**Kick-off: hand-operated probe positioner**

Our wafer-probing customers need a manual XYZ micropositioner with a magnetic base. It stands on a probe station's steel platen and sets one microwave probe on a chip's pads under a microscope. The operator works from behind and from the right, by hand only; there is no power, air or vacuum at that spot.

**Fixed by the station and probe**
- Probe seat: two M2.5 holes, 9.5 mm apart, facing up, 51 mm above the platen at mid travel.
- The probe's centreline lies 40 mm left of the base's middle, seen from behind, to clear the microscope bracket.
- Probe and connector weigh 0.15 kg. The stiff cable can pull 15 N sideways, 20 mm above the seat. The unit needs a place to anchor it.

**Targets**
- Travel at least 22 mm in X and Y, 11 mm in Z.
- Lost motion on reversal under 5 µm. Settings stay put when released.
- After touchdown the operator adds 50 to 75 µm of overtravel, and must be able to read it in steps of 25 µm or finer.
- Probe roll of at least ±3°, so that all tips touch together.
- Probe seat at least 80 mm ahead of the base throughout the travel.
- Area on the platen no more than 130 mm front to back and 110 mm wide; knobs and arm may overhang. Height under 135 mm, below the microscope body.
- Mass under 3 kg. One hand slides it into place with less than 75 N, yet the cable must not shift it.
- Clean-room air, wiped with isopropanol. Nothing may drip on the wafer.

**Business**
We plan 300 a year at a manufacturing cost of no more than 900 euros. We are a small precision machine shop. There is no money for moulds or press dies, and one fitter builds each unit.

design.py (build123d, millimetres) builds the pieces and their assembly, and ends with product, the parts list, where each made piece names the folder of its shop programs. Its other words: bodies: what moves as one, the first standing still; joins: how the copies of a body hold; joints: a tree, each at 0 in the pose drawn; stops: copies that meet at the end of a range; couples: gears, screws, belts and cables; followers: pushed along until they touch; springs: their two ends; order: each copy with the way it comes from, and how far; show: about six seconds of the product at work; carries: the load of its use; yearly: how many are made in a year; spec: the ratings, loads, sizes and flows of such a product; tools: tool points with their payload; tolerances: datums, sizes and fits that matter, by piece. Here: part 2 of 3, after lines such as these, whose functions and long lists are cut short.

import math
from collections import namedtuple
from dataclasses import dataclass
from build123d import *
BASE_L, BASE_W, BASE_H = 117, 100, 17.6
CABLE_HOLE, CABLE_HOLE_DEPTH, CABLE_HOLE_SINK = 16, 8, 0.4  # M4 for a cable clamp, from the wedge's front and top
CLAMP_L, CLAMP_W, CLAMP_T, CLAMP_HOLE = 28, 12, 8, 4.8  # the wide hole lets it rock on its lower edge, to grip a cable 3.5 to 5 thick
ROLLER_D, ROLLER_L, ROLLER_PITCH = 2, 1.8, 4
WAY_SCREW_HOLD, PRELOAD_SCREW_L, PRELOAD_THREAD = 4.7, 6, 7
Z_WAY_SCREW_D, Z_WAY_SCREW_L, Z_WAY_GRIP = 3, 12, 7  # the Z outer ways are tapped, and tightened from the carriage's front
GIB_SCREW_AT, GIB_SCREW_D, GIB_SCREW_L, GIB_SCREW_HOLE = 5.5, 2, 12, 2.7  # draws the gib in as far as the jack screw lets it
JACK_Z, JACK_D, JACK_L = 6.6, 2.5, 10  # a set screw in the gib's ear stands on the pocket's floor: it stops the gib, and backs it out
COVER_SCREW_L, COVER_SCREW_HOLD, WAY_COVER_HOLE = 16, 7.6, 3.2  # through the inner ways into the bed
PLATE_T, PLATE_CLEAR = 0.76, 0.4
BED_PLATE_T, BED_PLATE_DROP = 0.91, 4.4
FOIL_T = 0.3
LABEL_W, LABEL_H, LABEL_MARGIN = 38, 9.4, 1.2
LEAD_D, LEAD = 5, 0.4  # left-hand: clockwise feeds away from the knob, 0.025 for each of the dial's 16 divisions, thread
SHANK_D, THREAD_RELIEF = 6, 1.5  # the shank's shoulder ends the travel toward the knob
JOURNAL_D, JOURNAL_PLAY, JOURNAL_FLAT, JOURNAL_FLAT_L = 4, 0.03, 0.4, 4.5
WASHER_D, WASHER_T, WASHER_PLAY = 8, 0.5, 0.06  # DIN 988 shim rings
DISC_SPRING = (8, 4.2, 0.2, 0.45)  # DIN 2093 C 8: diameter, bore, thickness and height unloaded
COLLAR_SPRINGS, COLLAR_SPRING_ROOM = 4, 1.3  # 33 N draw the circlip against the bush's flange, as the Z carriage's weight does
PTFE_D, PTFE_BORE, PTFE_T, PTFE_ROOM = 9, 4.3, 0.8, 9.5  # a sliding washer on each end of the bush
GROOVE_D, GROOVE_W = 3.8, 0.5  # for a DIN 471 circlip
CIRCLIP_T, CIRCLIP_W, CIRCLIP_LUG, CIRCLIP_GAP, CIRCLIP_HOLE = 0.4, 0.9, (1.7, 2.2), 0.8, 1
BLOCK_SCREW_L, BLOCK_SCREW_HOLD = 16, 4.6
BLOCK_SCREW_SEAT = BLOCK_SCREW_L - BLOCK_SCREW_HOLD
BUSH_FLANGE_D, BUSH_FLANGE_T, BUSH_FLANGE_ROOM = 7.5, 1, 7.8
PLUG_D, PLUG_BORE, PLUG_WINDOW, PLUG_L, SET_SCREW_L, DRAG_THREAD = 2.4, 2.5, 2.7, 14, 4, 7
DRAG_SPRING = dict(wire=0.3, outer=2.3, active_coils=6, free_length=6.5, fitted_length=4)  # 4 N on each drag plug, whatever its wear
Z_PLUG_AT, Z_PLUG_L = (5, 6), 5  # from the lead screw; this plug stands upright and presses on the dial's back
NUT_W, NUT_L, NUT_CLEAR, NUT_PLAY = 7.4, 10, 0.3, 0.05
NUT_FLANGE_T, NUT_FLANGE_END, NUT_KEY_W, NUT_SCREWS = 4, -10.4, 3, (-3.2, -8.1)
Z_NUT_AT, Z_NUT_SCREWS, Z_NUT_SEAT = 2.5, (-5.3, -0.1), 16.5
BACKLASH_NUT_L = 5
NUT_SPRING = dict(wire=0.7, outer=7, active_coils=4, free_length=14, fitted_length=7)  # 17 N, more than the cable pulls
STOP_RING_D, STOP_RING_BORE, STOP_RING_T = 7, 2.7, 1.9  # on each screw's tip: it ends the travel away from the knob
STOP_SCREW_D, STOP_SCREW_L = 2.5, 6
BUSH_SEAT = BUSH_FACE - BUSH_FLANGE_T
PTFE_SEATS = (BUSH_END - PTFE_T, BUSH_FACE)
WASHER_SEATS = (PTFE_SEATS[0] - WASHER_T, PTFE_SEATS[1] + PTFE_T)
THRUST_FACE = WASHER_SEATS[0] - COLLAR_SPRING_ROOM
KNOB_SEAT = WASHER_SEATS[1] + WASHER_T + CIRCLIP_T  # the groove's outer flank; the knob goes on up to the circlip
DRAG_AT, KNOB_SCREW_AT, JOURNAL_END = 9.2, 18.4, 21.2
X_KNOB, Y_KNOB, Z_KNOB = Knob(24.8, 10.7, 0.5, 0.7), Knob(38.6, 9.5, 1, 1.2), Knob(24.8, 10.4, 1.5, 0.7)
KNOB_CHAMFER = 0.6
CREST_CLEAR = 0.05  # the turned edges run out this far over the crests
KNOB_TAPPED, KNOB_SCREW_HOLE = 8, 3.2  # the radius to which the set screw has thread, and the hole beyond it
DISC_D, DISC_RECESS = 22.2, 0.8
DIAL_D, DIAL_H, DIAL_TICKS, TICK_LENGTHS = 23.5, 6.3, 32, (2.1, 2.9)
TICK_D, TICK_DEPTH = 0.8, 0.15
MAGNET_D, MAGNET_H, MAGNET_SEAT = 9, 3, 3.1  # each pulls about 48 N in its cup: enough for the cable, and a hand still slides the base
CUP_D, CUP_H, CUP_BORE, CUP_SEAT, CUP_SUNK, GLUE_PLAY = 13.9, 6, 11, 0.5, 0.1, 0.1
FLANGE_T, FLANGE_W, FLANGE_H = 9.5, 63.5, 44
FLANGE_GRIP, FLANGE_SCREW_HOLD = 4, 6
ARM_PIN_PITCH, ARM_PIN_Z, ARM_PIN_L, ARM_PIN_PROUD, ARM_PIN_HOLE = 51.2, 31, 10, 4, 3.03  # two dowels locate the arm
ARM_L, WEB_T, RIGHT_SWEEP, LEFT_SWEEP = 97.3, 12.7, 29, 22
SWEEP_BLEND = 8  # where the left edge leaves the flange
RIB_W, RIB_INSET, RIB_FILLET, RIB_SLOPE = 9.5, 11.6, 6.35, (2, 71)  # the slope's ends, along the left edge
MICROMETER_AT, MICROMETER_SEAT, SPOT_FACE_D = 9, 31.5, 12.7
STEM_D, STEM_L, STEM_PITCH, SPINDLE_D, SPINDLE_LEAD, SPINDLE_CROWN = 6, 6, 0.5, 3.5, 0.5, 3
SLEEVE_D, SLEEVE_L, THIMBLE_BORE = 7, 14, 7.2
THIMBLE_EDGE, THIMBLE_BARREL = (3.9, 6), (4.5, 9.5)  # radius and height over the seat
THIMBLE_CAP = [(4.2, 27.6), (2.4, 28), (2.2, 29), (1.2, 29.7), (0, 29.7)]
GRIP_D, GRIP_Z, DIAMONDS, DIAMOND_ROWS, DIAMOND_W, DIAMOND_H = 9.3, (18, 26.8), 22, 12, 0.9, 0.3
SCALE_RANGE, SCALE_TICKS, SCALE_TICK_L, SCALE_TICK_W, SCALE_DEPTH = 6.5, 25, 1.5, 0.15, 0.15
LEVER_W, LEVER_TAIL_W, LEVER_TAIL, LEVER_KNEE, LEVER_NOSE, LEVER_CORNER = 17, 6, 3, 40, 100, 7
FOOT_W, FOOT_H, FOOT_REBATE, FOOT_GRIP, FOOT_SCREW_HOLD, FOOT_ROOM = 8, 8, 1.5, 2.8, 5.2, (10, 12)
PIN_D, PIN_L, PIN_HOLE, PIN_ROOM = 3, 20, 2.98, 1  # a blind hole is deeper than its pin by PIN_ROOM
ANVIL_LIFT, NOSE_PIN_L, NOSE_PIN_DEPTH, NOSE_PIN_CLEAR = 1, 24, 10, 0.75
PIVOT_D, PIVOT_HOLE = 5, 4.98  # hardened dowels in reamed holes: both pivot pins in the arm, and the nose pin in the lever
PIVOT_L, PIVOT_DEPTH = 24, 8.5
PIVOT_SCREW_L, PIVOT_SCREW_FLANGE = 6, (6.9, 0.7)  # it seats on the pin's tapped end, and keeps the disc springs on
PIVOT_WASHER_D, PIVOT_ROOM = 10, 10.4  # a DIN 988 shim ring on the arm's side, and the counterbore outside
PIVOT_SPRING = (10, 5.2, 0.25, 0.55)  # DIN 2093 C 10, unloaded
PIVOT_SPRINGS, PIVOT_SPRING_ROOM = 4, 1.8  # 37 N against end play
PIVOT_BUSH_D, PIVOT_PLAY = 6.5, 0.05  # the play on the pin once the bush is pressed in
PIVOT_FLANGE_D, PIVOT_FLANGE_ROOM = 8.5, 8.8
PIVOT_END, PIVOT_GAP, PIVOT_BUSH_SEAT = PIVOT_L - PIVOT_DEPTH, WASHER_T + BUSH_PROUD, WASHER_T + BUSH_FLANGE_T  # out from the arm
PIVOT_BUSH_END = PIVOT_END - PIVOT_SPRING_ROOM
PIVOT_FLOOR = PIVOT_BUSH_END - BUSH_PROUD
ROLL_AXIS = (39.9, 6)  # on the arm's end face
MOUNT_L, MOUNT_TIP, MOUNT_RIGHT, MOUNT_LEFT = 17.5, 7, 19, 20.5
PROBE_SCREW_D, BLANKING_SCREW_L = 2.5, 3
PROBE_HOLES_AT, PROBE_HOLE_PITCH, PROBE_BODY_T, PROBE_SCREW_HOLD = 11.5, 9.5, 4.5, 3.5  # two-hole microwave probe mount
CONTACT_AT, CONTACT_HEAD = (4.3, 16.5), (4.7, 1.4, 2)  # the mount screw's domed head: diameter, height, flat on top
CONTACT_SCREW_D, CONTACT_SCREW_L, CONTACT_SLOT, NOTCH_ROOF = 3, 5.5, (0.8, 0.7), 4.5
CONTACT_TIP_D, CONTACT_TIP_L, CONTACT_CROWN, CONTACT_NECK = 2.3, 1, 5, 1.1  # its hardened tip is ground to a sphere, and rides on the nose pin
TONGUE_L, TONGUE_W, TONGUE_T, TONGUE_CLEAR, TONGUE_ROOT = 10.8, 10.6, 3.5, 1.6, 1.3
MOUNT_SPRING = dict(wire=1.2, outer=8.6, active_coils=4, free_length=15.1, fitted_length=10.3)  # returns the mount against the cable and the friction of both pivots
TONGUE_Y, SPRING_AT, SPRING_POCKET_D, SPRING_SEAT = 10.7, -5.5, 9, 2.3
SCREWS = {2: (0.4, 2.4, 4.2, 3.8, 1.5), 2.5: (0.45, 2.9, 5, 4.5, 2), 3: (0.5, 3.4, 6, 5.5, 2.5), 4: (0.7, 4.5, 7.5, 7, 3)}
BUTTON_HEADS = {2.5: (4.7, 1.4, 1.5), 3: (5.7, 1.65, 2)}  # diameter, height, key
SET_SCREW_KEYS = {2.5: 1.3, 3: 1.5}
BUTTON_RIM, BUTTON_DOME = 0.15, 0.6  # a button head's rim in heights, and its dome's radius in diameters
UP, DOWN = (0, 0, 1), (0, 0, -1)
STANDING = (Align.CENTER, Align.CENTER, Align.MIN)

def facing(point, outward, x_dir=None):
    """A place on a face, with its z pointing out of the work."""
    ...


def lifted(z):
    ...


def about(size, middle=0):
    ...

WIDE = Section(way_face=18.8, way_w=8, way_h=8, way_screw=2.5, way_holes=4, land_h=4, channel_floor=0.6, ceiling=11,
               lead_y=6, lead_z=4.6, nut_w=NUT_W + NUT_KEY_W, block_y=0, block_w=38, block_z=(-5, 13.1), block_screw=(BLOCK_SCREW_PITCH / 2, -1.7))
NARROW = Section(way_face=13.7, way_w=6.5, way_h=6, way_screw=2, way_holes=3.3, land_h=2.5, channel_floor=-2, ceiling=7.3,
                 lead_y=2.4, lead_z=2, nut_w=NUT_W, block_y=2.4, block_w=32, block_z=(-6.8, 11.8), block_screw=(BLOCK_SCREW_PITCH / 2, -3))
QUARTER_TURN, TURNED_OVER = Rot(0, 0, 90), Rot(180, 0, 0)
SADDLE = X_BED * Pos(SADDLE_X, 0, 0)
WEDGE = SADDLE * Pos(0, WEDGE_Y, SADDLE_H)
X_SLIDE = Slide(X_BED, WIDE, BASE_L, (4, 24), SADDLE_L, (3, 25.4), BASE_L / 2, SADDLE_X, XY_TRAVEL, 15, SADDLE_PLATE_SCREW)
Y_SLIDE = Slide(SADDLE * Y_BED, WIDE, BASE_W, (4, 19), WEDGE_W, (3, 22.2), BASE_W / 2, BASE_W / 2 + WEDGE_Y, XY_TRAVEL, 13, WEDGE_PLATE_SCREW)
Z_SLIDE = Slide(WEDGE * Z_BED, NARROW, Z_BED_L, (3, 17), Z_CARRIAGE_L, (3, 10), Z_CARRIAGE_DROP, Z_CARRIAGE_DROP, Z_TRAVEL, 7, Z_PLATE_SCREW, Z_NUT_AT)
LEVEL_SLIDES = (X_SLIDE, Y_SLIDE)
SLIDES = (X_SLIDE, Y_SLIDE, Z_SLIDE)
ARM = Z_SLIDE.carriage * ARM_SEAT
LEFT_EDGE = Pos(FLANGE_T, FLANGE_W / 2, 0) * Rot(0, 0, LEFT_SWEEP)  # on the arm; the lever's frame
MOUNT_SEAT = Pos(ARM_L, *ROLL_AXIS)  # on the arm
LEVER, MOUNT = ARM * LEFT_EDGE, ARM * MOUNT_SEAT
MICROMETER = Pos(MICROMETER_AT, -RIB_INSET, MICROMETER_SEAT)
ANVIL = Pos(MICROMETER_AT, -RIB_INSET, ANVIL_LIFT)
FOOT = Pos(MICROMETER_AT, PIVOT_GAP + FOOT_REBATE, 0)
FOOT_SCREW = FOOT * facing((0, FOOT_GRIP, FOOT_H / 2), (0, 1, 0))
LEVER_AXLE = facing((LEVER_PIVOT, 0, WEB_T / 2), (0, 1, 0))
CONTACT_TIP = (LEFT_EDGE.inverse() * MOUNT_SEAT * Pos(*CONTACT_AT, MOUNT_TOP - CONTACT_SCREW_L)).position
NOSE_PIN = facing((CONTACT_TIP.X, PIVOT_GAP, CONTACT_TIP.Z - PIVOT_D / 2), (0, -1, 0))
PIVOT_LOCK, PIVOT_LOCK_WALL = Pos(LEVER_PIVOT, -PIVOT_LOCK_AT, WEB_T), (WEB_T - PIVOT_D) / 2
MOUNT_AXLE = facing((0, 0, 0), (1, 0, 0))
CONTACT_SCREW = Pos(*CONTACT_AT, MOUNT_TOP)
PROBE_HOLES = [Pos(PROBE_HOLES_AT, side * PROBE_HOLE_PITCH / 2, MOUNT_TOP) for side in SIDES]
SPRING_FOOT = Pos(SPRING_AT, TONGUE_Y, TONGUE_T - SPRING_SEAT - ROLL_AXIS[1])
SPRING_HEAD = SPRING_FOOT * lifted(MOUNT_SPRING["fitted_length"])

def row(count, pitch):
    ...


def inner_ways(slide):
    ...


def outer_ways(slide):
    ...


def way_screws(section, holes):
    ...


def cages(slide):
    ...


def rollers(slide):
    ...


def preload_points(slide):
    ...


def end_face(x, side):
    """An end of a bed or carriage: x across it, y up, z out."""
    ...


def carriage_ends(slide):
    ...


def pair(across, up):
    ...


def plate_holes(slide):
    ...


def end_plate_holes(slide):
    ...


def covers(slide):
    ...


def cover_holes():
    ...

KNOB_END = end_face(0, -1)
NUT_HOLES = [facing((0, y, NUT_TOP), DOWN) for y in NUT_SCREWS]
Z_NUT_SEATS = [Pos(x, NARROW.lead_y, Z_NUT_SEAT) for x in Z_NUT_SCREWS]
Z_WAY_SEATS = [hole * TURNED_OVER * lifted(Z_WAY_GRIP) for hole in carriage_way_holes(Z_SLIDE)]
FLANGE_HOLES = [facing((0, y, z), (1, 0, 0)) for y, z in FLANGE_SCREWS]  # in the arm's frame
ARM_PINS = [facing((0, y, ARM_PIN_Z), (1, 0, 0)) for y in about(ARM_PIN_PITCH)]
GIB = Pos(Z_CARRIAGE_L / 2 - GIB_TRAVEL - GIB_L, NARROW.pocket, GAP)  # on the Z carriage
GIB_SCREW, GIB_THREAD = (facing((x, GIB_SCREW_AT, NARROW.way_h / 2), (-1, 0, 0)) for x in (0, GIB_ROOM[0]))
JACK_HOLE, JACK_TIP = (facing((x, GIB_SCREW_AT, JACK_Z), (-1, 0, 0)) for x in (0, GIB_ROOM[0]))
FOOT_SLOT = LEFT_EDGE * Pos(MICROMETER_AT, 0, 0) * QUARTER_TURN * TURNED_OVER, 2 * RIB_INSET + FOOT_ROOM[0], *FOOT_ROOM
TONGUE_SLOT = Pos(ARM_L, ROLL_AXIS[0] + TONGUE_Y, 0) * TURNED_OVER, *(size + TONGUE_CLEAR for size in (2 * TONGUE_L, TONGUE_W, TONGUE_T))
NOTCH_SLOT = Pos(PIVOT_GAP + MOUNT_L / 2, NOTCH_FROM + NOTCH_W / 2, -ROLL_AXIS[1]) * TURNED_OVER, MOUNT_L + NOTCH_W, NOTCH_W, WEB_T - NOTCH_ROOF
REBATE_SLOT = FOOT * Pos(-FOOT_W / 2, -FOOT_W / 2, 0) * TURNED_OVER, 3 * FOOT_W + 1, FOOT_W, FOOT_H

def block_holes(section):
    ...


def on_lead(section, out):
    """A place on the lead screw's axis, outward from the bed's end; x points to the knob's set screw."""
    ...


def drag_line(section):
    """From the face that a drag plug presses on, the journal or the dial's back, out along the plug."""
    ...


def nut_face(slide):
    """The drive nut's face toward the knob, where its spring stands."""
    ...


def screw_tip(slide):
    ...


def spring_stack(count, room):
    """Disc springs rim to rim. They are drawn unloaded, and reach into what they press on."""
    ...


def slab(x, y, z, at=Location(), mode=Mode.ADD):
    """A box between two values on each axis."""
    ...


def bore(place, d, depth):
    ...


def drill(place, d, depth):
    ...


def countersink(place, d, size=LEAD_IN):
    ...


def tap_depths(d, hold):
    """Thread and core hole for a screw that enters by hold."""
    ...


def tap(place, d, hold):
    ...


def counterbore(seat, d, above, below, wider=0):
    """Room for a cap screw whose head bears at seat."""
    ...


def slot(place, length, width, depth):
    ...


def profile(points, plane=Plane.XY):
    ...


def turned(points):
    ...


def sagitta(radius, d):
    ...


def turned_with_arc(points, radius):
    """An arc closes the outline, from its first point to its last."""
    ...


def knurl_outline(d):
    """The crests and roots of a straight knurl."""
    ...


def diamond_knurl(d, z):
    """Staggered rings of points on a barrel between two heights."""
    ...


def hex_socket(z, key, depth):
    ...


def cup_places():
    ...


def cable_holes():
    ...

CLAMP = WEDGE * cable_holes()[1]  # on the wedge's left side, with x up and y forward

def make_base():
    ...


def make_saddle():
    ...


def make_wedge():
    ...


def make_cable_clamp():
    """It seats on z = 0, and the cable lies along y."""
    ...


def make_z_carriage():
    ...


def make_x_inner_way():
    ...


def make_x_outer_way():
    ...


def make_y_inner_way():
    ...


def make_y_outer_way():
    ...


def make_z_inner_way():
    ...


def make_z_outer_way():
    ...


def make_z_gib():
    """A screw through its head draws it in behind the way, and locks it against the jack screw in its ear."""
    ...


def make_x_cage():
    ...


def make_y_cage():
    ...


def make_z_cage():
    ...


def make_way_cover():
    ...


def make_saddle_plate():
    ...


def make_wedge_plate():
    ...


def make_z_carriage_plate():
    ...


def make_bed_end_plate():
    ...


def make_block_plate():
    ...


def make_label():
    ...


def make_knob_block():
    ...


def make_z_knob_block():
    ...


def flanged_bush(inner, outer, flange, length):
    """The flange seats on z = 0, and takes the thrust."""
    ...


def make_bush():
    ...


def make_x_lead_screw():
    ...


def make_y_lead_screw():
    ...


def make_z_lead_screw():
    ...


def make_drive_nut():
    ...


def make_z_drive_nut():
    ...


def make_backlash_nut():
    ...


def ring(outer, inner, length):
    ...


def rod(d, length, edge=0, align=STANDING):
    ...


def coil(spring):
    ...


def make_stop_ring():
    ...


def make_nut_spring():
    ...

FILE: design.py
def make_drag_spring():
    return coil(DRAG_SPRING)


def make_drag_plug():
    return rod(PLUG_D, PLUG_L)


def make_z_drag_plug():
    return rod(PLUG_D, Z_PLUG_L)


def knob(d, length, recess, rounding, dial=False):
    """The face that stops on the circlip lies on z = 0."""
    r, top = d / 2 + CREST_CLEAR, length - recess
    grip = DIAL_H - recess if dial else -recess
    skirt = [(DIAL_D / 2, -recess), (DIAL_D / 2, grip)] if dial else [(r - KNOB_CHAMFER, grip)]
    with BuildPart() as part:
        with BuildSketch(Plane.XY.offset(-recess)):
            Polygon(*knurl_outline(d), align=None)
        extrude(amount=length)
        with BuildSketch(Plane.XZ) as outline:
            Polygon((0, -recess), *skirt, (r, grip + KNOB_CHAMFER), (r, top), (0, top), align=None)
            fillet(outline.vertices().sort_by_distance((r, top))[0], rounding)
        revolve(axis=Axis.Z, mode=Mode.INTERSECT)
        bore(lifted(top), DISC_D, DISC_RECESS)
        bore(lifted(top), JOURNAL_D, length)
        bore(Location(), PTFE_ROOM, recess)
        countersink(TURNED_OVER, JOURNAL_D)
        if dial:
            for k, tick in enumerate(TICK_LENGTHS):
                with Locations(lifted(-recess)), PolarLocations((DIAL_D + TICK_D) / 2 - TICK_DEPTH, DIAL_TICKS // 2, start_angle=k * 360 / DIAL_TICKS):
                    Cylinder(TICK_D / 2, tick, align=STANDING, mode=Mode.SUBTRACT)
        mouth = facing((r, 0, KNOB_SCREW_AT - KNOB_SEAT), (1, 0, 0))
        bore(mouth, 3, r)
        bore(mouth, KNOB_SCREW_HOLE, r - KNOB_TAPPED)
    return part.part


def make_x_knob():
    return knob(*X_KNOB)


def make_y_knob():
    return knob(*Y_KNOB)


def make_z_knob():
    return knob(*Z_KNOB, dial=True)


def make_knob_disc():
    return rod(DISC_D - 0.3, FOIL_T)


def make_magnet_cup():
    """The rim lies on z = 0; the magnet is centred by a shallow seat."""
    seat = (MAGNET_D + GLUE_PLAY) / 2
    with BuildPart() as cup:
        turned([(0, -CUP_H), (CUP_D / 2 - 0.4, -CUP_H), (CUP_D / 2, 0.4 - CUP_H), (CUP_D / 2, 0), (CUP_BORE / 2, 0),
                (CUP_BORE / 2, CUP_SEAT - MAGNET_SEAT), (seat, CUP_SEAT - MAGNET_SEAT), (seat, -MAGNET_SEAT), (0, -MAGNET_SEAT)])
    return cup.part


# ---- Arm
def ball_milled(corners):
    """The room that a ball mill clears above the arm's web."""
    with BuildPart(mode=Mode.PRIVATE) as room:
        extrude(profile(corners, Plane.XY.offset(WEB_T)), amount=FLANGE_H, dir=UP)
        fillet(room.edges(), RIB_FILLET)
    return room.part


def along_edge(along, out):
    """A point in the arm's plan, measured along its left edge and out from it."""
    point = (LEFT_EDGE * Pos(along, out, 0)).position
    return point.X, point.Y


def arm_outline():
    """The far left corner is cut square to the edge, to make way for the lever's nose pin."""
    reach, half, left = ARM_L - FLANGE_T, FLANGE_W / 2, math.radians(LEFT_SWEEP)
    edge = CONTACT_TIP.X - PIVOT_D / 2 - NOSE_PIN_CLEAR
    return [(0, -half), (FLANGE_T, -half), (ARM_L, reach * math.tan(math.radians(RIGHT_SWEEP)) - half),
            along_edge(edge, (edge * math.cos(left) - reach) / math.sin(left)), along_edge(edge, 0), (FLANGE_T, half), (0, half)]


RIB_RIGHT, RIB_LEFT = about(RIB_W, -RIB_INSET)
RIB_ROOT = along_edge(RIB_RIGHT * math.tan(math.radians(LEFT_SWEEP)), RIB_RIGHT)
LEVER_SIDE = PIVOT_GAP + LEVER_W
LEVER_OUTLINE = [(LEVER_TAIL, PIVOT_GAP), (LEVER_NOSE, PIVOT_GAP), (LEVER_NOSE, LEVER_SIDE - LEVER_CORNER), (LEVER_NOSE - LEVER_CORNER, LEVER_SIDE),
                 (LEVER_KNEE, LEVER_SIDE), (LEVER_TAIL, PIVOT_GAP + LEVER_TAIL_W)]
FOOT_REACH = RIB_INSET + PIVOT_GAP + FOOT_REBATE
FOOT_THREAD = facing((0, 0, FOOT_H / 2), (0, 1, 0))
MOUNT_OUTLINE = [(PIVOT_GAP, -MOUNT_RIGHT), (PIVOT_GAP + 0.5, -MOUNT_RIGHT), (MOUNT_L, -MOUNT_TIP), (MOUNT_L, MOUNT_TIP),
                 (CONTACT_AT[0], MOUNT_LEFT), (PIVOT_GAP, MOUNT_LEFT)]


def make_arm():
    half, far = FLANGE_W / 2, 1.5 * ARM_L
    with BuildPart() as arm:
        with BuildSketch() as plan:
            Polygon(*arm_outline(), align=None)
            fillet(plan.vertices().sort_by_distance(LEFT_EDGE.position)[0], SWEEP_BLEND)
        extrude(amount=FLANGE_H)
        # the rib stands between two ball-milled rooms, and slopes down to the web
        add(ball_milled([(FLANGE_T, -far), (far, -far), along_edge(far, RIB_RIGHT), RIB_ROOT]), mode=Mode.SUBTRACT)
        add(ball_milled([along_edge(0, RIB_LEFT), along_edge(far, RIB_LEFT), along_edge(far, half), along_edge(0, half)]), mode=Mode.SUBTRACT)
        with BuildSketch(Plane(LEFT_EDGE * Pos(0, -RIB_INSET, 0) * Rot(90, 0, 0))):
            Polygon((RIB_SLOPE[0], FLANGE_H), (RIB_SLOPE[1], WEB_T), (far, WEB_T), (far, FLANGE_H), align=None)
        extrude(amount=RIB_INSET + 1, both=True, mode=Mode.SUBTRACT)
        for hole in FLANGE_HOLES:
            counterbore(hole * lifted(FLANGE_GRIP), 4, FLANGE_T, FLANGE_GRIP)
        for hole in ARM_PINS:
            drill(hole * TURNED_OVER, ARM_PIN_HOLE, ARM_PIN_PROUD + PIN_ROOM)
        # micrometer seat, and room for the lever's foot under it
        seat = LEFT_EDGE * MICROMETER
        bore(seat * lifted(FLANGE_H), SPOT_FACE_D, FLANGE_H)
        bore(seat, STEM_D, STEM_L + 1)
        bore(seat, STEM_D - STEM_PITCH, MICROMETER_SEAT)
        slot(*FOOT_SLOT)
        # seats of the pivot pins, and room for the mount's tongue and spring
        for axle in (LEFT_EDGE * LEVER_AXLE, MOUNT_SEAT * MOUNT_AXLE):
            drill(axle, PIVOT_HOLE, PIVOT_DEPTH + PIN_ROOM)
        bore(LEFT_EDGE * PIVOT_LOCK, 3, WEB_T / 2)
        slot(*TONGUE_SLOT)
        bore(MOUNT_SEAT * SPRING_HEAD, SPRING_POCKET_D, MOUNT_SPRING["fitted_length"])
    return arm.part


def pivot_bush_seat(axle, outer_face):
    """The bore of a pivot's bush, with room for its flange on the arm's side, and for springs and screw head outside."""
    bore(axle * lifted(outer_face), PIVOT_BUSH_D, outer_face)
    bore(axle * lifted(outer_face), PIVOT_ROOM, outer_face - PIVOT_FLOOR)
    bore(axle * lifted(PIVOT_BUSH_SEAT), PIVOT_FLANGE_ROOM, BUSH_FLANGE_T)
    countersink(axle * lifted(PIVOT_BUSH_SEAT) * TURNED_OVER, PIVOT_BUSH_D)


def make_lever():
    with BuildPart() as lever:
        with BuildSketch():
            Polygon(*LEVER_OUTLINE, align=None)
        extrude(amount=WEB_T)
        slot(*REBATE_SLOT)
        counterbore(FOOT_SCREW, 3, LEVER_W, FOOT_GRIP)
        pivot_bush_seat(LEVER_AXLE, LEVER_SIDE)
        drill(NOSE_PIN, PIVOT_HOLE, NOSE_PIN_DEPTH + PIN_ROOM)
    return lever.part


def make_lever_foot():
    with BuildPart() as foot:
        with BuildSketch():
            Rectangle(FOOT_W, FOOT_REACH, align=(Align.CENTER, Align.MAX))
            with Locations((0, -FOOT_REACH)):
                Circle(FOOT_W / 2)
                Circle(PIN_HOLE / 2, mode=Mode.SUBTRACT)
        extrude(amount=FOOT_H)
        tap(FOOT_THREAD, 3, FOOT_SCREW_HOLD)
    return foot.part


def make_probe_mount():
    """The roll axis is x."""
    with BuildPart() as mount:
        with BuildSketch(Plane.XY.offset(-ROLL_AXIS[1])):
            Polygon(*MOUNT_OUTLINE, align=None)
        extrude(amount=WEB_T)
        with BuildSketch(Plane.XY.offset(-ROLL_AXIS[1])):  # the tongue that the spring presses down
            with Locations((-TONGUE_L, TONGUE_Y)):
                SlotOverall(TONGUE_L + TONGUE_W, TONGUE_W, align=(Align.MIN, Align.CENTER))
        extrude(amount=TONGUE_T)
        back = mount.edges().filter_by(Axis.Z).filter_by_position(Axis.X, *about(0.1, PIVOT_GAP))
        fillet(back.sort_by(Axis.Y)[1], TONGUE_ROOT)
        bore(SPRING_FOOT * lifted(SPRING_SEAT), SPRING_POCKET_D, SPRING_SEAT)
        slot(*NOTCH_SLOT)
        pivot_bush_seat(MOUNT_AXLE, MOUNT_L)
        bore(CONTACT_SCREW, CONTACT_SCREW_D, NOTCH_ROOF)
        for hole in PROBE_HOLES:
            tap(hole, PROBE_SCREW_D, PROBE_SCREW_HOLD)
    return mount.part


def make_mount_screw():
    """Its head seats on the mount, at z = 0."""
    (head, high, flat), r, neck, tip = CONTACT_HEAD, CONTACT_SCREW_D / 2, CONTACT_TIP_D / 2, -CONTACT_SCREW_L
    with BuildPart() as screw:
        turned_with_arc([(0, tip), (0, 0), (neck, 0), (neck, -CONTACT_NECK), (r, -CONTACT_NECK), (r, tip + CONTACT_TIP_L + r - neck),
                         (neck, tip + CONTACT_TIP_L), (neck, tip + sagitta(CONTACT_CROWN, CONTACT_TIP_D))], -CONTACT_CROWN)
        turned_with_arc([(flat / 2, high), (0, high), (0, 0), (head / 2, 0), (head / 2, BUTTON_RIM * high)], BUTTON_DOME * head)
        slab(about(head), about(CONTACT_SLOT[0]), (high - CONTACT_SLOT[1], high), mode=Mode.SUBTRACT)
    return screw.part


def make_pivot_bush():
    return flanged_bush(PIVOT_D + PIVOT_PLAY, PIVOT_BUSH_D, PIVOT_FLANGE_D, PIVOT_BUSH_END - PIVOT_BUSH_SEAT)


def make_mount_spring():
    return coil(MOUNT_SPRING)


# ---- Bought parts
def shank(d, length):
    tip = 0.12 * d
    return [(0, -length), (d / 2 - tip, -length), (d / 2, tip - length), (d / 2, 0)]


def make_cap_screw(d, length):
    head, key = SCREWS[d][3:]
    with BuildPart() as screw:
        turned([*shank(d, length), (head / 2, 0), (head / 2, 0.9 * d), (head / 2 - 0.1 * d, d), (0, d)])
        hex_socket(d, key, 0.55 * d)
    return screw.part


def make_button_screw(d, length, flange=None):
    head, high, key = BUTTON_HEADS[d]
    with BuildPart() as screw:
        turned_with_arc([(0.65 * key, high), (0, high), *shank(d, length), (head / 2, 0), (head / 2, BUTTON_RIM * high)], BUTTON_DOME * head)
        if flange:
            Cylinder(flange[0] / 2, flange[1], align=STANDING)
        hex_socket(high, key, 0.65 * high)
    return screw.part


def make_set_screw(length, d=3):
    with BuildPart() as screw:
        turned([*shank(d, length), (0, 0)])
        hex_socket(0, SET_SCREW_KEYS[d], 2)
    return screw.part


def make_pivot_pin():
    with BuildPart() as pin:
        add(make_dowel_pin(PIVOT_L, PIVOT_D))
        tap(lifted(PIVOT_L), 3, PIVOT_SCREW_L)
    return pin.part


def make_thrust_washer():
    return ring(WASHER_D, JOURNAL_D + WASHER_PLAY, WASHER_T)


def make_ptfe_washer():
    return ring(PTFE_D, PTFE_BORE, PTFE_T)


def make_circlip():
    inner, (lug_w, lug_h) = GROOVE_D / 2, CIRCLIP_LUG
    with BuildPart() as clip:
        with BuildSketch():
            with Locations((0, 0.2 * CIRCLIP_W)):  # it thins toward its lugs
                Circle(inner + 0.8 * CIRCLIP_W)
            Rectangle(CIRCLIP_GAP + 2 * lug_w, 2 * lug_h, align=(Align.CENTER, Align.MAX))
            Circle(inner + lug_h, mode=Mode.INTERSECT)
            Circle(inner, mode=Mode.SUBTRACT)
            Rectangle(CIRCLIP_GAP, 2 * lug_h, align=(Align.CENTER, Align.MAX), mode=Mode.SUBTRACT)
            with Locations(*pair((CIRCLIP_GAP + lug_w) / 2, -inner - CIRCLIP_HOLE)):
                Circle(CIRCLIP_HOLE / 2, mode=Mode.SUBTRACT)
        extrude(amount=CIRCLIP_T)
    return clip.part


def make_pivot_washer():
    return ring(PIVOT_WASHER_D, PIVOT_D + WASHER_PLAY, WASHER_T)


def make_disc_spring(d, hole, thick, high):
    """The rim points down."""
    outer, inner, half = d / 2, hole / 2, high / 2
    with BuildPart() as disc:
        turned([(outer, -half), (outer, thick - half), (inner, half), (inner, half - thick)])
    return disc.part


def make_roller():
    return rod(ROLLER_D, ROLLER_L, 0.1, Align.CENTER)


def make_magnet():
    return rod(MAGNET_D, MAGNET_H, 0.2)


def make_dowel_pin(length, d=PIN_D):
    return rod(d, length, 0.25)

def make_micrometer_sleeve():
    inner = SPINDLE_D / 2
    with BuildPart() as sleeve:
        turned([(inner, -STEM_L), (STEM_D / 2, -STEM_L), (STEM_D / 2, 0), (SLEEVE_D / 2, 0), (SLEEVE_D / 2, SLEEVE_L), (inner, SLEEVE_L)])
        skin, marks = about(2 * SCALE_DEPTH, SLEEVE_D / 2), [THIMBLE_EDGE[1] + z for z in row(round(SCALE_RANGE / SPINDLE_LEAD) + 1, SPINDLE_LEAD)]
        slab(skin, about(SCALE_TICK_W), about(SCALE_RANGE + 1, THIMBLE_EDGE[1]), mode=Mode.SUBTRACT)  # the index line
        for k, z in enumerate(marks):  # whole millimetres on one side, halves on the other
            slab(skin, (0, (-1) ** k * SCALE_TICK_L), about(SCALE_TICK_W, z), mode=Mode.SUBTRACT)
    return sleeve.part


def make_micrometer_thimble():
    tip, spindle, inner, (edge_r, edge_z) = ANVIL_LIFT + PIN_L - MICROMETER_SEAT, SPINDLE_D / 2, THIMBLE_BORE / 2, THIMBLE_EDGE
    with BuildPart() as thimble:
        turned_with_arc([(0, tip), (0, GRIP_Z[0]), (spindle, GRIP_Z[0]), (spindle, tip + sagitta(SPINDLE_CROWN, SPINDLE_D))], -SPINDLE_CROWN)
        turned([(0, GRIP_Z[0]), (inner, GRIP_Z[0]), (inner, edge_z),
                THIMBLE_EDGE, THIMBLE_BARREL, (THIMBLE_BARREL[0], GRIP_Z[0]), *[(GRIP_D / 2, z) for z in GRIP_Z], *THIMBLE_CAP])
        with Locations(lifted(edge_z)), PolarLocations(edge_r - SCALE_DEPTH, SCALE_TICKS):
            Box(SCALE_TICK_L, SCALE_TICK_W, SCALE_TICK_L, align=(Align.MIN, Align.CENTER, Align.MIN), mode=Mode.SUBTRACT)
        diamond_knurl(GRIP_D, GRIP_Z)
    return thimble.part


# ---- Assembly
if __name__ == "__main__":
    x_inner_way, y_inner_way, z_inner_way = make_x_inner_way(), make_y_inner_way(), make_z_inner_way()
    x_outer_way, y_outer_way, z_outer_way = make_x_outer_way(), make_y_outer_way(), make_z_outer_way()
    x_cage, y_cage, z_cage, roller = make_x_cage(), make_y_cage(), make_z_cage(), make_roller()
    saddle_plate, wedge_plate, z_carriage_plate = make_saddle_plate(), make_wedge_plate(), make_z_carriage_plate()
    way_cover, bed_end_plate, block_plate, xy_block = make_way_cover(), make_bed_end_plate(), make_block_plate(), make_knob_block()
    stop_ring, drive_nut, backlash_nut, nut_spring = make_stop_ring(), make_drive_nut(), make_backlash_nut(), make_nut_spring()
    bush, drag_plug, knob_disc, cup, magnet = make_bush(), make_drag_plug(), make_knob_disc(), make_magnet_cup(), make_magnet()
    washer, disc_spring, arm_pin = make_thrust_washer(), make_disc_spring(*DISC_SPRING), make_dowel_pin(ARM_PIN_L)
    pivot_pin, pivot_bush, pivot_washer = make_pivot_pin(), make_pivot_bush(), make_pivot_washer()
    pivot_spring, pivot_screw = make_disc_spring(*PIVOT_SPRING), make_button_screw(3, PIVOT_SCREW_L, PIVOT_SCREW_FLANGE)
    way_screw, z_way_screw, nut_screw = make_cap_screw(2.5, 10), make_cap_screw(2, 8), make_cap_screw(2.5, 8)
    block_screw, stop_screw, arm_screw = make_cap_screw(2.5, BLOCK_SCREW_L), make_cap_screw(STOP_SCREW_D, STOP_SCREW_L), make_cap_screw(4, 10)
    button_screw, cover_screw, end_screw = make_button_screw(3, 6), make_button_screw(3, COVER_SCREW_L), make_button_screw(2.5, 6)
    set_screw, preload_screw, z_outer_screw = make_set_screw(SET_SCREW_L), make_set_screw(PRELOAD_SCREW_L), make_cap_screw(Z_WAY_SCREW_D, Z_WAY_SCREW_L)
    ptfe_washer, circlip, drag_spring = make_ptfe_washer(), make_circlip(), make_drag_spring()

    knob_seats = [s.frame * on_lead(s.section, KNOB_SEAT) for s in SLIDES]
    plug_backs = [s.frame * drag_line(s.section) * lifted(plug) for s, plug in zip(SLIDES, (PLUG_L, PLUG_L, Z_PLUG_L))]
    axles = [LEVER * LEVER_AXLE, MOUNT * MOUNT_AXLE]
    knob_screw = facing((JOURNAL_D / 2 - JOURNAL_FLAT + SET_SCREW_L, 0, KNOB_SCREW_AT - KNOB_SEAT), (1, 0, 0))
    label_place = facing((0, (LABEL_W - BASE_W) / 2 + LABEL_MARGIN, LABEL_H / 2 + LABEL_MARGIN), (-1, 0, 0), (0, -1, 0))

    def inner_screws(s):
        return [s.frame * w * seat for w in inner_ways(s) for seat in way_screws(s.section, s.bed_holes)]

    def outer_screws(s):
        return [s.carriage * w * seat for w in outer_ways(s) for seat in way_screws(s.section, s.carriage_holes)]

    assembly = Compound(children=[
        Location() * make_base(),  # Base-1
        SADDLE * make_saddle(),  # Saddle-1
        WEDGE * make_wedge(),  # Wedge-1
        Z_SLIDE.carriage * make_z_carriage(),  # Z carriage-1
        label_place * make_label(),  # Label-1
        CLAMP * make_cable_clamp(),  # Cable clamp-1
        CLAMP * lifted(CLAMP_T) * make_cap_screw(4, CLAMP_T + CABLE_HOLE_DEPTH),  # Clamp screw-1
        *[place * cup for place in cup_places()],  # Magnet cup
        *[place * lifted(-MAGNET_SEAT) * magnet for place in cup_places()],  # Magnet
        *[X_SLIDE.frame * place * x_inner_way for place in inner_ways(X_SLIDE)],  # X inner way
        *[Y_SLIDE.frame * place * y_inner_way for place in inner_ways(Y_SLIDE)],  # Y inner way
        *[Z_SLIDE.frame * place * z_inner_way for place in inner_ways(Z_SLIDE)],  # Z inner way
        *[X_SLIDE.carriage * place * x_outer_way for place in outer_ways(X_SLIDE)],  # X outer way
        *[Y_SLIDE.carriage * place * y_outer_way for place in outer_ways(Y_SLIDE)],  # Y outer way
        *[Z_SLIDE.carriage * place * z_outer_way for place in outer_ways(Z_SLIDE)],  # Z outer way
        *[place * way_screw for s in LEVEL_SLIDES for place in inner_screws(s)],  # Inner way screw
        *[place * way_screw for s in LEVEL_SLIDES for place in outer_screws(s)],  # Outer way screw
        *[place * z_way_screw for place in inner_screws(Z_SLIDE)],  # Z way screw
        *[Z_SLIDE.carriage * seat * z_outer_screw for seat in Z_WAY_SEATS],  # Z outer way screw
        *[X_SLIDE.frame * place * x_cage for place in cages(X_SLIDE)],  # X cage
        *[Y_SLIDE.frame * place * y_cage for place in cages(Y_SLIDE)],  # Y cage
        *[Z_SLIDE.frame * place * z_cage for place in cages(Z_SLIDE)],  # Z cage
        *[s.frame * strip * place * roller for s in SLIDES for strip in cages(s) for place in rollers(s)],  # Roller
        *[s.carriage * place * lifted(PRELOAD_SCREW_L) * preload_screw for s in LEVEL_SLIDES for place in preload_points(s)],  # Preload screw
        Z_SLIDE.carriage * GIB * make_z_gib(),  # Z gib-1
        Z_SLIDE.carriage * GIB * GIB_SCREW * make_cap_screw(GIB_SCREW_D, GIB_SCREW_L),  # Z preload screw-1
        Z_SLIDE.carriage * GIB * JACK_TIP * lifted(JACK_L) * make_set_screw(JACK_L, JACK_D),  # Z jack screw-1
        *[screw_tip(s) * stop_ring for s in SLIDES],  # Stop ring
        *[screw_tip(s) * lifted(STOP_RING_T) * stop_screw for s in SLIDES],  # Stop screw
        *[s.frame * place * way_cover for s in LEVEL_SLIDES for place in covers(s)],  # Way cover
        *[s.frame * place * hole * cover_screw for s in LEVEL_SLIDES for place in covers(s) for hole in cover_holes()],  # Cover screw
        *[X_SLIDE.carriage * end * saddle_plate for end in carriage_ends(X_SLIDE)],  # Saddle plate
        *[Y_SLIDE.carriage * end * wedge_plate for end in carriage_ends(Y_SLIDE)],  # Wedge plate
        *[Z_SLIDE.carriage * end * z_carriage_plate for end in carriage_ends(Z_SLIDE)],  # Z carriage plate
        *[s.carriage * hole * lifted(PLATE_T) * button_screw for s in SLIDES for hole in plate_holes(s)],  # Plate screw
        *[s.frame * end_face(s.bed_l, 1) * bed_end_plate for s in LEVEL_SLIDES],  # Bed end plate
        *[s.frame * hole * lifted(BED_PLATE_T) * end_screw for s in LEVEL_SLIDES for hole in end_plate_holes(s)],  # End plate screw
        *[s.frame * KNOB_END * block_plate for s in LEVEL_SLIDES],  # Block plate
        *[s.frame * xy_block for s in LEVEL_SLIDES],  # Knob block
        Z_SLIDE.frame * make_z_knob_block(),  # Z knob block-1
        *[s.frame * hole * lifted(BLOCK_SCREW_SEAT) * block_screw for s in SLIDES for hole in block_holes(s.section)],  # Block screw
        *[s.frame * on_lead(s.section, BUSH_SEAT) * TURNED_OVER * bush for s in SLIDES],  # Bush
        X_SLIDE.frame * on_lead(WIDE, THRUST_FACE) * make_x_lead_screw(),  # X lead screw-1
        Y_SLIDE.frame * on_lead(WIDE, THRUST_FACE) * make_y_lead_screw(),  # Y lead screw-1
        Z_SLIDE.frame * on_lead(NARROW, THRUST_FACE) * make_z_lead_screw(),  # Z lead screw-1
        *[s.frame * on_lead(s.section, out) * washer for s in SLIDES for out in WASHER_SEATS],  # Thrust washer
        *[s.frame * on_lead(s.section, out) * ptfe_washer for s in SLIDES for out in PTFE_SEATS],  # PTFE washer
        *[s.frame * on_lead(s.section, THRUST_FACE) * place * disc_spring for s in SLIDES for place in spring_stack(COLLAR_SPRINGS, COLLAR_SPRING_ROOM)],  # Disc spring
        *[seat * lifted(-CIRCLIP_T) * circlip for seat in knob_seats],  # Circlip
        *[s.carriage * drive_nut for s in LEVEL_SLIDES],  # Drive nut
        Z_SLIDE.carriage * make_z_drive_nut(),  # Z drive nut-1
        *[s.carriage * hole * lifted(NUT_FLANGE_T) * nut_screw for s in LEVEL_SLIDES for hole in NUT_HOLES],  # Nut screw
        *[Z_SLIDE.carriage * seat * z_way_screw for seat in Z_NUT_SEATS],  # Z nut screw
        *[nut_face(s) * nut_spring for s in SLIDES],  # Nut spring
        *[nut_face(s) * lifted(NUT_SPRING["fitted_length"]) * backlash_nut for s in SLIDES],  # Backlash nut
        *[s.frame * drag_line(WIDE) * drag_plug for s in LEVEL_SLIDES],  # Drag plug
        Z_SLIDE.frame * drag_line(NARROW) * make_z_drag_plug(),  # Z drag plug-1
        *[back * drag_spring for back in plug_backs],  # Drag spring
        *[back * lifted(DRAG_SPRING["fitted_length"] + SET_SCREW_L) * set_screw for back in plug_backs],  # Drag screw
        knob_seats[0] * make_x_knob(),  # X knob-1
        knob_seats[1] * make_y_knob(),  # Y knob-1
        knob_seats[2] * make_z_knob(),  # Z knob-1
        *[seat * knob_screw * set_screw for seat in knob_seats],  # Knob screw
        *[seat * lifted(k.length - k.recess - DISC_RECESS) * knob_disc for seat, k in zip(knob_seats, (X_KNOB, Y_KNOB, Z_KNOB))],  # Knob disc
        ARM * make_arm(),  # Arm-1
        *[ARM * hole * lifted(FLANGE_GRIP) * arm_screw for hole in FLANGE_HOLES],  # Arm screw
        *[ARM * hole * lifted(ARM_PIN_PROUD - ARM_PIN_L) * arm_pin for hole in ARM_PINS],  # Arm pin
        LEVER * MICROMETER * make_micrometer_sleeve(),  # Micrometer sleeve-1
        LEVER * MICROMETER * make_micrometer_thimble(),  # Micrometer thimble-1
        LEVER * make_lever(),  # Lever-1
        LEVER * FOOT * make_lever_foot(),  # Lever foot-1
        LEVER * FOOT_SCREW * make_cap_screw(3, 8),  # Foot screw-1
        LEVER * ANVIL * make_dowel_pin(PIN_L),  # Dowel pin-1
        LEVER * NOSE_PIN * lifted(-NOSE_PIN_DEPTH) * make_dowel_pin(NOSE_PIN_L, PIVOT_D),  # Nose pin-1
        MOUNT * make_probe_mount(),  # Probe mount-1
        MOUNT * SPRING_FOOT * make_mount_spring(),  # Mount spring-1
        MOUNT * CONTACT_SCREW * make_mount_screw(),  # Mount screw-1
        MOUNT * PROBE_HOLES[0] * lifted(PROBE_BODY_T) * make_cap_screw(PROBE_SCREW_D, PROBE_BODY_T + PROBE_SCREW_HOLD),  # Probe screw-1
        MOUNT * PROBE_HOLES[1] * make_button_screw(PROBE_SCREW_D, BLANKING_SCREW_L),  # Blanking screw-1
        *[axle * lifted(PIVOT_BUSH_SEAT) * pivot_bush for axle in axles],  # Pivot bush
        *[axle * lifted(-PIVOT_DEPTH) * pivot_pin for axle in axles],  # Pivot pin
        *[axle * lifted(PIVOT_END) * pivot_screw for axle in axles],  # Pivot screw
        *[axle * pivot_washer for axle in axles],  # Pivot washer
        *[axle * lifted(PIVOT_BUSH_END) * place * pivot_spring for axle in axles for place in spring_stack(PIVOT_SPRINGS, PIVOT_SPRING_ROOM)],  # Pivot disc spring
        LEVER * PIVOT_LOCK * lifted(SET_SCREW_L - PIVOT_LOCK_WALL) * set_screw,  # Pivot set screw-1
    ])


# ---- Product
ALUMINIUM = "aluminium 6061-T6"
ROLLER_CAGE = "crossed-roller cage strip, size 2, captive rollers 2 x 1.8 at pitch 4"
MICROMETER_HEAD = "miniature micrometer head, 6.5 mm range, spherical tip, M6 x 0.5 stem, for an axial load of 39 N"
BLACK, GREY, CLEAR = "black anodised", "dark grey anodised", "aluminium"


def made(names, material, finish, **more):
    return {name: {"folder": name.lower().replace(" ", "_"), "material": material, "finish": finish, **more} for name in names}


def bought(names, what, finish="blackened steel", **more):
    return {name: {"bought": what, "finish": finish, **more} for name in names}


def thread(male, d, pitch, start, end):
    return {"male": male, "d": d, "pitch": pitch, "from": list(start), "to": list(end)}


def lead_thread(slide):
    shoulder, tip = (-THRUST_FACE - x for x in slide.screw_ends)
    return [thread(True, LEAD_D, LEAD, (0, 0, shoulder - THREAD_RELIEF), (0, 0, tip))]


def nut_thread(section, middle):
    return [thread(False, LEAD_D, LEAD, *((x, section.lead_y, section.lead_z) for x in about(NUT_L, middle)))]


pieces = {
    **made(["Base", "Saddle", "Z carriage", "Knob block", "Z knob block", "Arm"], ALUMINIUM, BLACK),
    **made(["Wedge"], ALUMINIUM, BLACK, threads=[thread(False, 4, 0.7, hole.position, (hole * lifted(-CABLE_HOLE_DEPTH)).position) for hole in cable_holes()]),
    **made(["Lever", "Lever foot"], ALUMINIUM, GREY),
    **made(["Probe mount"], ALUMINIUM, GREY,
           threads=[thread(False, CONTACT_SCREW_D, SCREWS[CONTACT_SCREW_D][0], CONTACT_SCREW.position, (CONTACT_SCREW * lifted(-NOTCH_ROOF)).position)]),
    **made(["X knob", "Y knob", "Z knob"], ALUMINIUM, CLEAR),
    **made([f"{axis} {place} way" for axis in "XYZ" for place in ("inner", "outer")], "stainless steel 440C", "ground steel"),
    **made(["Way cover", "Saddle plate", "Wedge plate", "Z carriage plate", "Bed end plate"], "steel DC01", "blackened steel"),
    **made(["Block plate", "Stop ring"], "stainless steel 304", "stainless steel"),
    **made(["Label", "Knob disc"], "aluminium 1050-H14", BLACK),
    **made(["Magnet cup"], "free-cutting steel 11SMnPb30", "nickel"),
    **made(["Bush", "Pivot bush", "Z gib"], "phosphor bronze", "bronze"),
    # the threads of lead screws and nuts are left-hand, and are listed without their hand
    **made(["X lead screw"], "stainless steel 303", "stainless steel", threads=lead_thread(X_SLIDE)),
    **made(["Y lead screw"], "stainless steel 303", "stainless steel", threads=lead_thread(Y_SLIDE)),
    **made(["Z lead screw"], "stainless steel 303", "stainless steel", threads=lead_thread(Z_SLIDE)),
    **made(["Drive nut"], "phosphor bronze", "bronze", threads=nut_thread(WIDE, 0)),
    **made(["Z drive nut"], "phosphor bronze", "bronze", threads=nut_thread(NARROW, Z_NUT_AT)),
    **made(["Backlash nut"], "phosphor bronze", "bronze", threads=[thread(False, LEAD_D, LEAD, (0, 0, 0), (0, 0, BACKLASH_NUT_L))]),
    **made(["Mount screw"], "case-hardening steel 16MnCr5", "nickel",
           threads=[thread(True, CONTACT_SCREW_D, SCREWS[CONTACT_SCREW_D][0], (0, 0, -CONTACT_NECK), (0, 0, CONTACT_TIP_L - CONTACT_SCREW_L))]),
    **made(["Nut spring", "Mount spring", "Drag spring"], "spring steel", "steel"),
    **made(["Drag plug", "Z drag plug", "Cable clamp"], "PA6 cast", "white plastic"),
    # medium thread lock on nut, stop, preload, jack, drag, knob, mount and pivot screws, and on the micrometer's stem; it is not among the joins
    **bought(["Inner way screw", "Outer way screw"], "ISO4762 M2.5x10"),
    **bought(["Z preload screw"], "ISO4762 M2x12"),
    **bought(["Z jack screw"], "ISO4026 M2.5x10"),
    **bought(["Z way screw", "Z nut screw"], "ISO4762 M2x8"),
    **bought(["Nut screw"], "ISO4762 M2.5x8"),
    **bought(["Block screw"], "ISO4762 M2.5x16"),
    **bought(["Stop screw"], "ISO4762 M2.5x6"),
    **bought(["Z outer way screw"], "ISO4762 M3x12"),
    **bought(["Arm screw"], "ISO4762 M4x10"),
    **bought(["Clamp screw"], "ISO4762 M4x16", "stainless steel"),
    **bought(["Foot screw"], "ISO4762 M3x8", "stainless steel"),
    **bought(["Probe screw"], "ISO4762 M2.5x8", "stainless steel"),
    **bought(["Plate screw"], "ISO7380 M3x6"),
    **bought(["Pivot set screw"], "ISO4026 M3x4", "stainless steel"),
    **bought(["Blanking screw"], "ISO7380 M2.5x3", "stainless steel"),  # gives way to the probe's second screw
    **bought(["Cover screw"], "ISO7380 M3x16"),
    **bought(["End plate screw"], "ISO7380 M2.5x6"),
    **bought(["Preload screw"], "ISO4026 M3x6"),
    **bought(["Drag screw", "Knob screw"], "ISO4026 M3x4"),
    **bought(["Magnet"], "MAGNET 9x3", "nickel"),
    **{f"{axis} cage": {"bought": ROLLER_CAGE, "finish": "white plastic", "material": "acetal (POM)", "grams": round(0.018 * s.rollers, 2)} for axis, s in zip("XYZ", SLIDES)},
    **bought(["Roller"], ROLLER_CAGE, "ground steel", material="bearing steel 100Cr6", grams=0.044),
    **bought(["PTFE washer"], "ptfe washer M4, 4.3 x 9 x 0.8", "white plastic", material="ptfe", grams=0.085),
    **bought(["Circlip"], "shaft circlip DIN 471 4 x 0.4, groove 3.8 x 0.5", material="spring steel", grams=0.043, flexible=True),
    **bought(["Thrust washer"], "shim ring 4 x 8 x 0.5, steel, DIN 988", "steel", material="steel strip, cold rolled", grams=0.148),
    **bought(["Pivot washer"], "shim ring 5 x 10 x 0.5, steel, DIN 988", "steel", material="steel strip, cold rolled", grams=0.231),
    **bought(["Disc spring"], "disc spring DIN 2093 C, 8 x 4.2 x 0.2, 39 N", material="spring steel", grams=0.057, flexible=True),
    **bought(["Pivot disc spring"], "disc spring DIN 2093 C, 10 x 5.2 x 0.25, 58 N", material="spring steel", grams=0.112, flexible=True),
    **bought(["Nose pin"], "hardened dowel pin 5 m6 x 24, steel, ISO 8734", "ground steel", material="hardened steel, 60 HRC", grams=3.7),
    **bought(["Dowel pin"], "hardened dowel pin 3 m6 x 20, steel, ISO 8734", "ground steel", material="hardened steel, 60 HRC", grams=1.11),
    **bought(["Arm pin"], "hardened dowel pin 3 m6 x 10, steel, ISO 8734", "ground steel", material="hardened steel, 60 HRC", grams=0.55),
    **bought(["Pivot pin"], "hardened dowel pin 5 m6 x 24, tapped M3, steel, DIN 7979 D", "ground steel", material="hardened steel, 60 HRC", grams=3.3,
             threads=[thread(False, 3, 0.5, (0, 0, PIVOT_L), (0, 0, PIVOT_L - tap_depths(3, PIVOT_SCREW_L)[0]))]),
    **bought(["Pivot screw"], "flanged button head screw M3 x 6, ISO 7380-2, 10.9", material="alloy steel 10.9", grams=0.6,
             threads=[thread(True, 3, 0.5, (0, 0, 0), (0, 0, -PIVOT_SCREW_L))]),
    **bought(["Micrometer sleeve"], MICROMETER_HEAD, "chrome", material="steel", grams=4,
             threads=[thread(True, STEM_D, STEM_PITCH, (0, 0, 0), (0, 0, -STEM_L)), thread(False, SPINDLE_D, SPINDLE_LEAD, (0, 0, -STEM_L), (0, 0, SLEEVE_L))]),
    **bought(["Micrometer thimble"], MICROMETER_HEAD, "chrome", material="steel", grams=9,
             threads=[thread(True, SPINDLE_D, SPINDLE_LEAD, (0, 0, -STEM_L - SCALE_RANGE / 2), (0, 0, SLEEVE_L + SCALE_RANGE / 2))]),
}


def copies(name, count=1, batch=0):
    """The names of one batch of copies: copies("Pin", 2, 1) are Pin-3 and Pin-4."""
    return [f"{name}-{batch * count + k + 1}" for k in range(count)]


def point(place):
    return [round(v, 3) for v in place.position]


def heading(place, x=0, y=0, z=0):
    return [round(v, 6) for v in (place * Pos(x, y, z)).position - place.position]


def roller_names(k, side):
    """The rollers in one cage of slide k."""
    first = sum(2 * s.rollers for s in SLIDES[:k]) + side * SLIDES[k].rollers
    return [f"Roller-{first + n + 1}" for n in range(SLIDES[k].rollers)]


def kit(k):
    """The copies of slide k by their job."""
    axis, level = "XYZ"[k], k < 2

    def own(name, count=1):
        return copies(name, count, k) if level else copies("Z " + name.lower(), count)

    carriage = ("Saddle", "Wedge", "Z carriage")[k]
    return dict(
        carriage=copies(carriage), plates=copies(carriage + " plate", 2), plate_screws=copies("Plate screw", 4, k),
        inner=copies(axis + " inner way", 2), inner_screws=copies("Inner way screw", 8, k) if level else copies("Z way screw", 6),
        outer=copies(axis + " outer way", 2), outer_screws=own("Outer way screw", 6),
        cages=copies(axis + " cage", 2), preload=copies("Preload screw", 3, k) if level else ["Z gib-1", "Z jack screw-1", "Z preload screw-1"],
        nut=own("Drive nut"), nut_screws=own("Nut screw", 2),
        spring=copies("Nut spring", 1, k), backlash=copies("Backlash nut", 1, k), lead=copies(axis + " lead screw"),
        block_plate=copies("Block plate", 1 * level, k), block=own("Knob block"), block_screws=copies("Block screw", 2, k), bush=copies("Bush", 1, k),
        plug=own("Drag plug"), drag_spring=copies("Drag spring", 1, k), drag=copies("Drag screw", 1, k),
        washers=copies("Thrust washer", 2, k), ptfe=copies("PTFE washer", 2, k), disc_springs=copies("Disc spring", COLLAR_SPRINGS, k), circlip=copies("Circlip", 1, k),
        knob=copies(axis + " knob"), knob_screw=copies("Knob screw", 1, k), disc=copies("Knob disc", 1, k),
        covers=copies("Way cover", 2 * level, k), cover_screws=copies("Cover screw", 4 * level, k),
        stop_ring=copies("Stop ring", 1, k), stop_screw=copies("Stop screw", 1, k),
        end_plate=copies("Bed end plate", 1 * level, k), end_screws=copies("End plate screw", 2 * level, k))


KITS = [kit(k) for k in range(3)]
ON_BED = "inner inner_screws block_plate block block_screws bush plug drag_spring drag covers cover_screws end_plate end_screws"
ON_CARRIAGE = "carriage plates plate_screws outer outer_screws preload nut nut_screws spring"


def gather(k, jobs):
    return [name for job in jobs.split() for name in KITS[k][job]]


bodies = {
    # loose washers and disc springs are counted to the shaft that they lie on
    "base": ["Base-1", "Label-1", *copies("Magnet cup", 4), *copies("Magnet", 4), *gather(0, ON_BED)],
    "saddle": gather(0, ON_CARRIAGE) + gather(1, ON_BED),
    "wedge": [*gather(1, ON_CARRIAGE), *gather(2, ON_BED), "Cable clamp-1", "Clamp screw-1"],
    "arm": [*gather(2, ON_CARRIAGE), "Arm-1", *copies("Arm screw", 4), *copies("Arm pin", 2), "Micrometer sleeve-1", "Mount spring-1", "Pivot set screw-1",
            *copies("Pivot pin", 2), *copies("Pivot screw", 2), *copies("Pivot washer", 2), *copies("Pivot disc spring", 2 * PIVOT_SPRINGS)],
    **{f"{axis} knob": gather(k, "lead stop_ring stop_screw washers ptfe disc_springs circlip knob knob_screw disc") for k, axis in enumerate("xyz")},
    **{f"{axis} backlash nut": gather(k, "backlash") for k, axis in enumerate("xyz")},
    **{f"{axis} cage {side + 1}": [KITS[k]["cages"][side], *roller_names(k, side)[1:]] for k, axis in enumerate("xyz") for side in (0, 1)},
    **{f"{axis} roller {side + 1}": roller_names(k, side)[:1] for k, axis in enumerate("xyz") for side in (0, 1)},
    "thimble": ["Micrometer thimble-1"],
    "lever": ["Lever-1", "Pivot bush-1", "Lever foot-1", "Foot screw-1", "Dowel pin-1", "Nose pin-1"],
    "mount": ["Probe mount-1", "Pivot bush-2", "Mount screw-1", "Probe screw-1", "Blanking screw-1"],
}

joints, couples, stops, springs = [], [], [], []
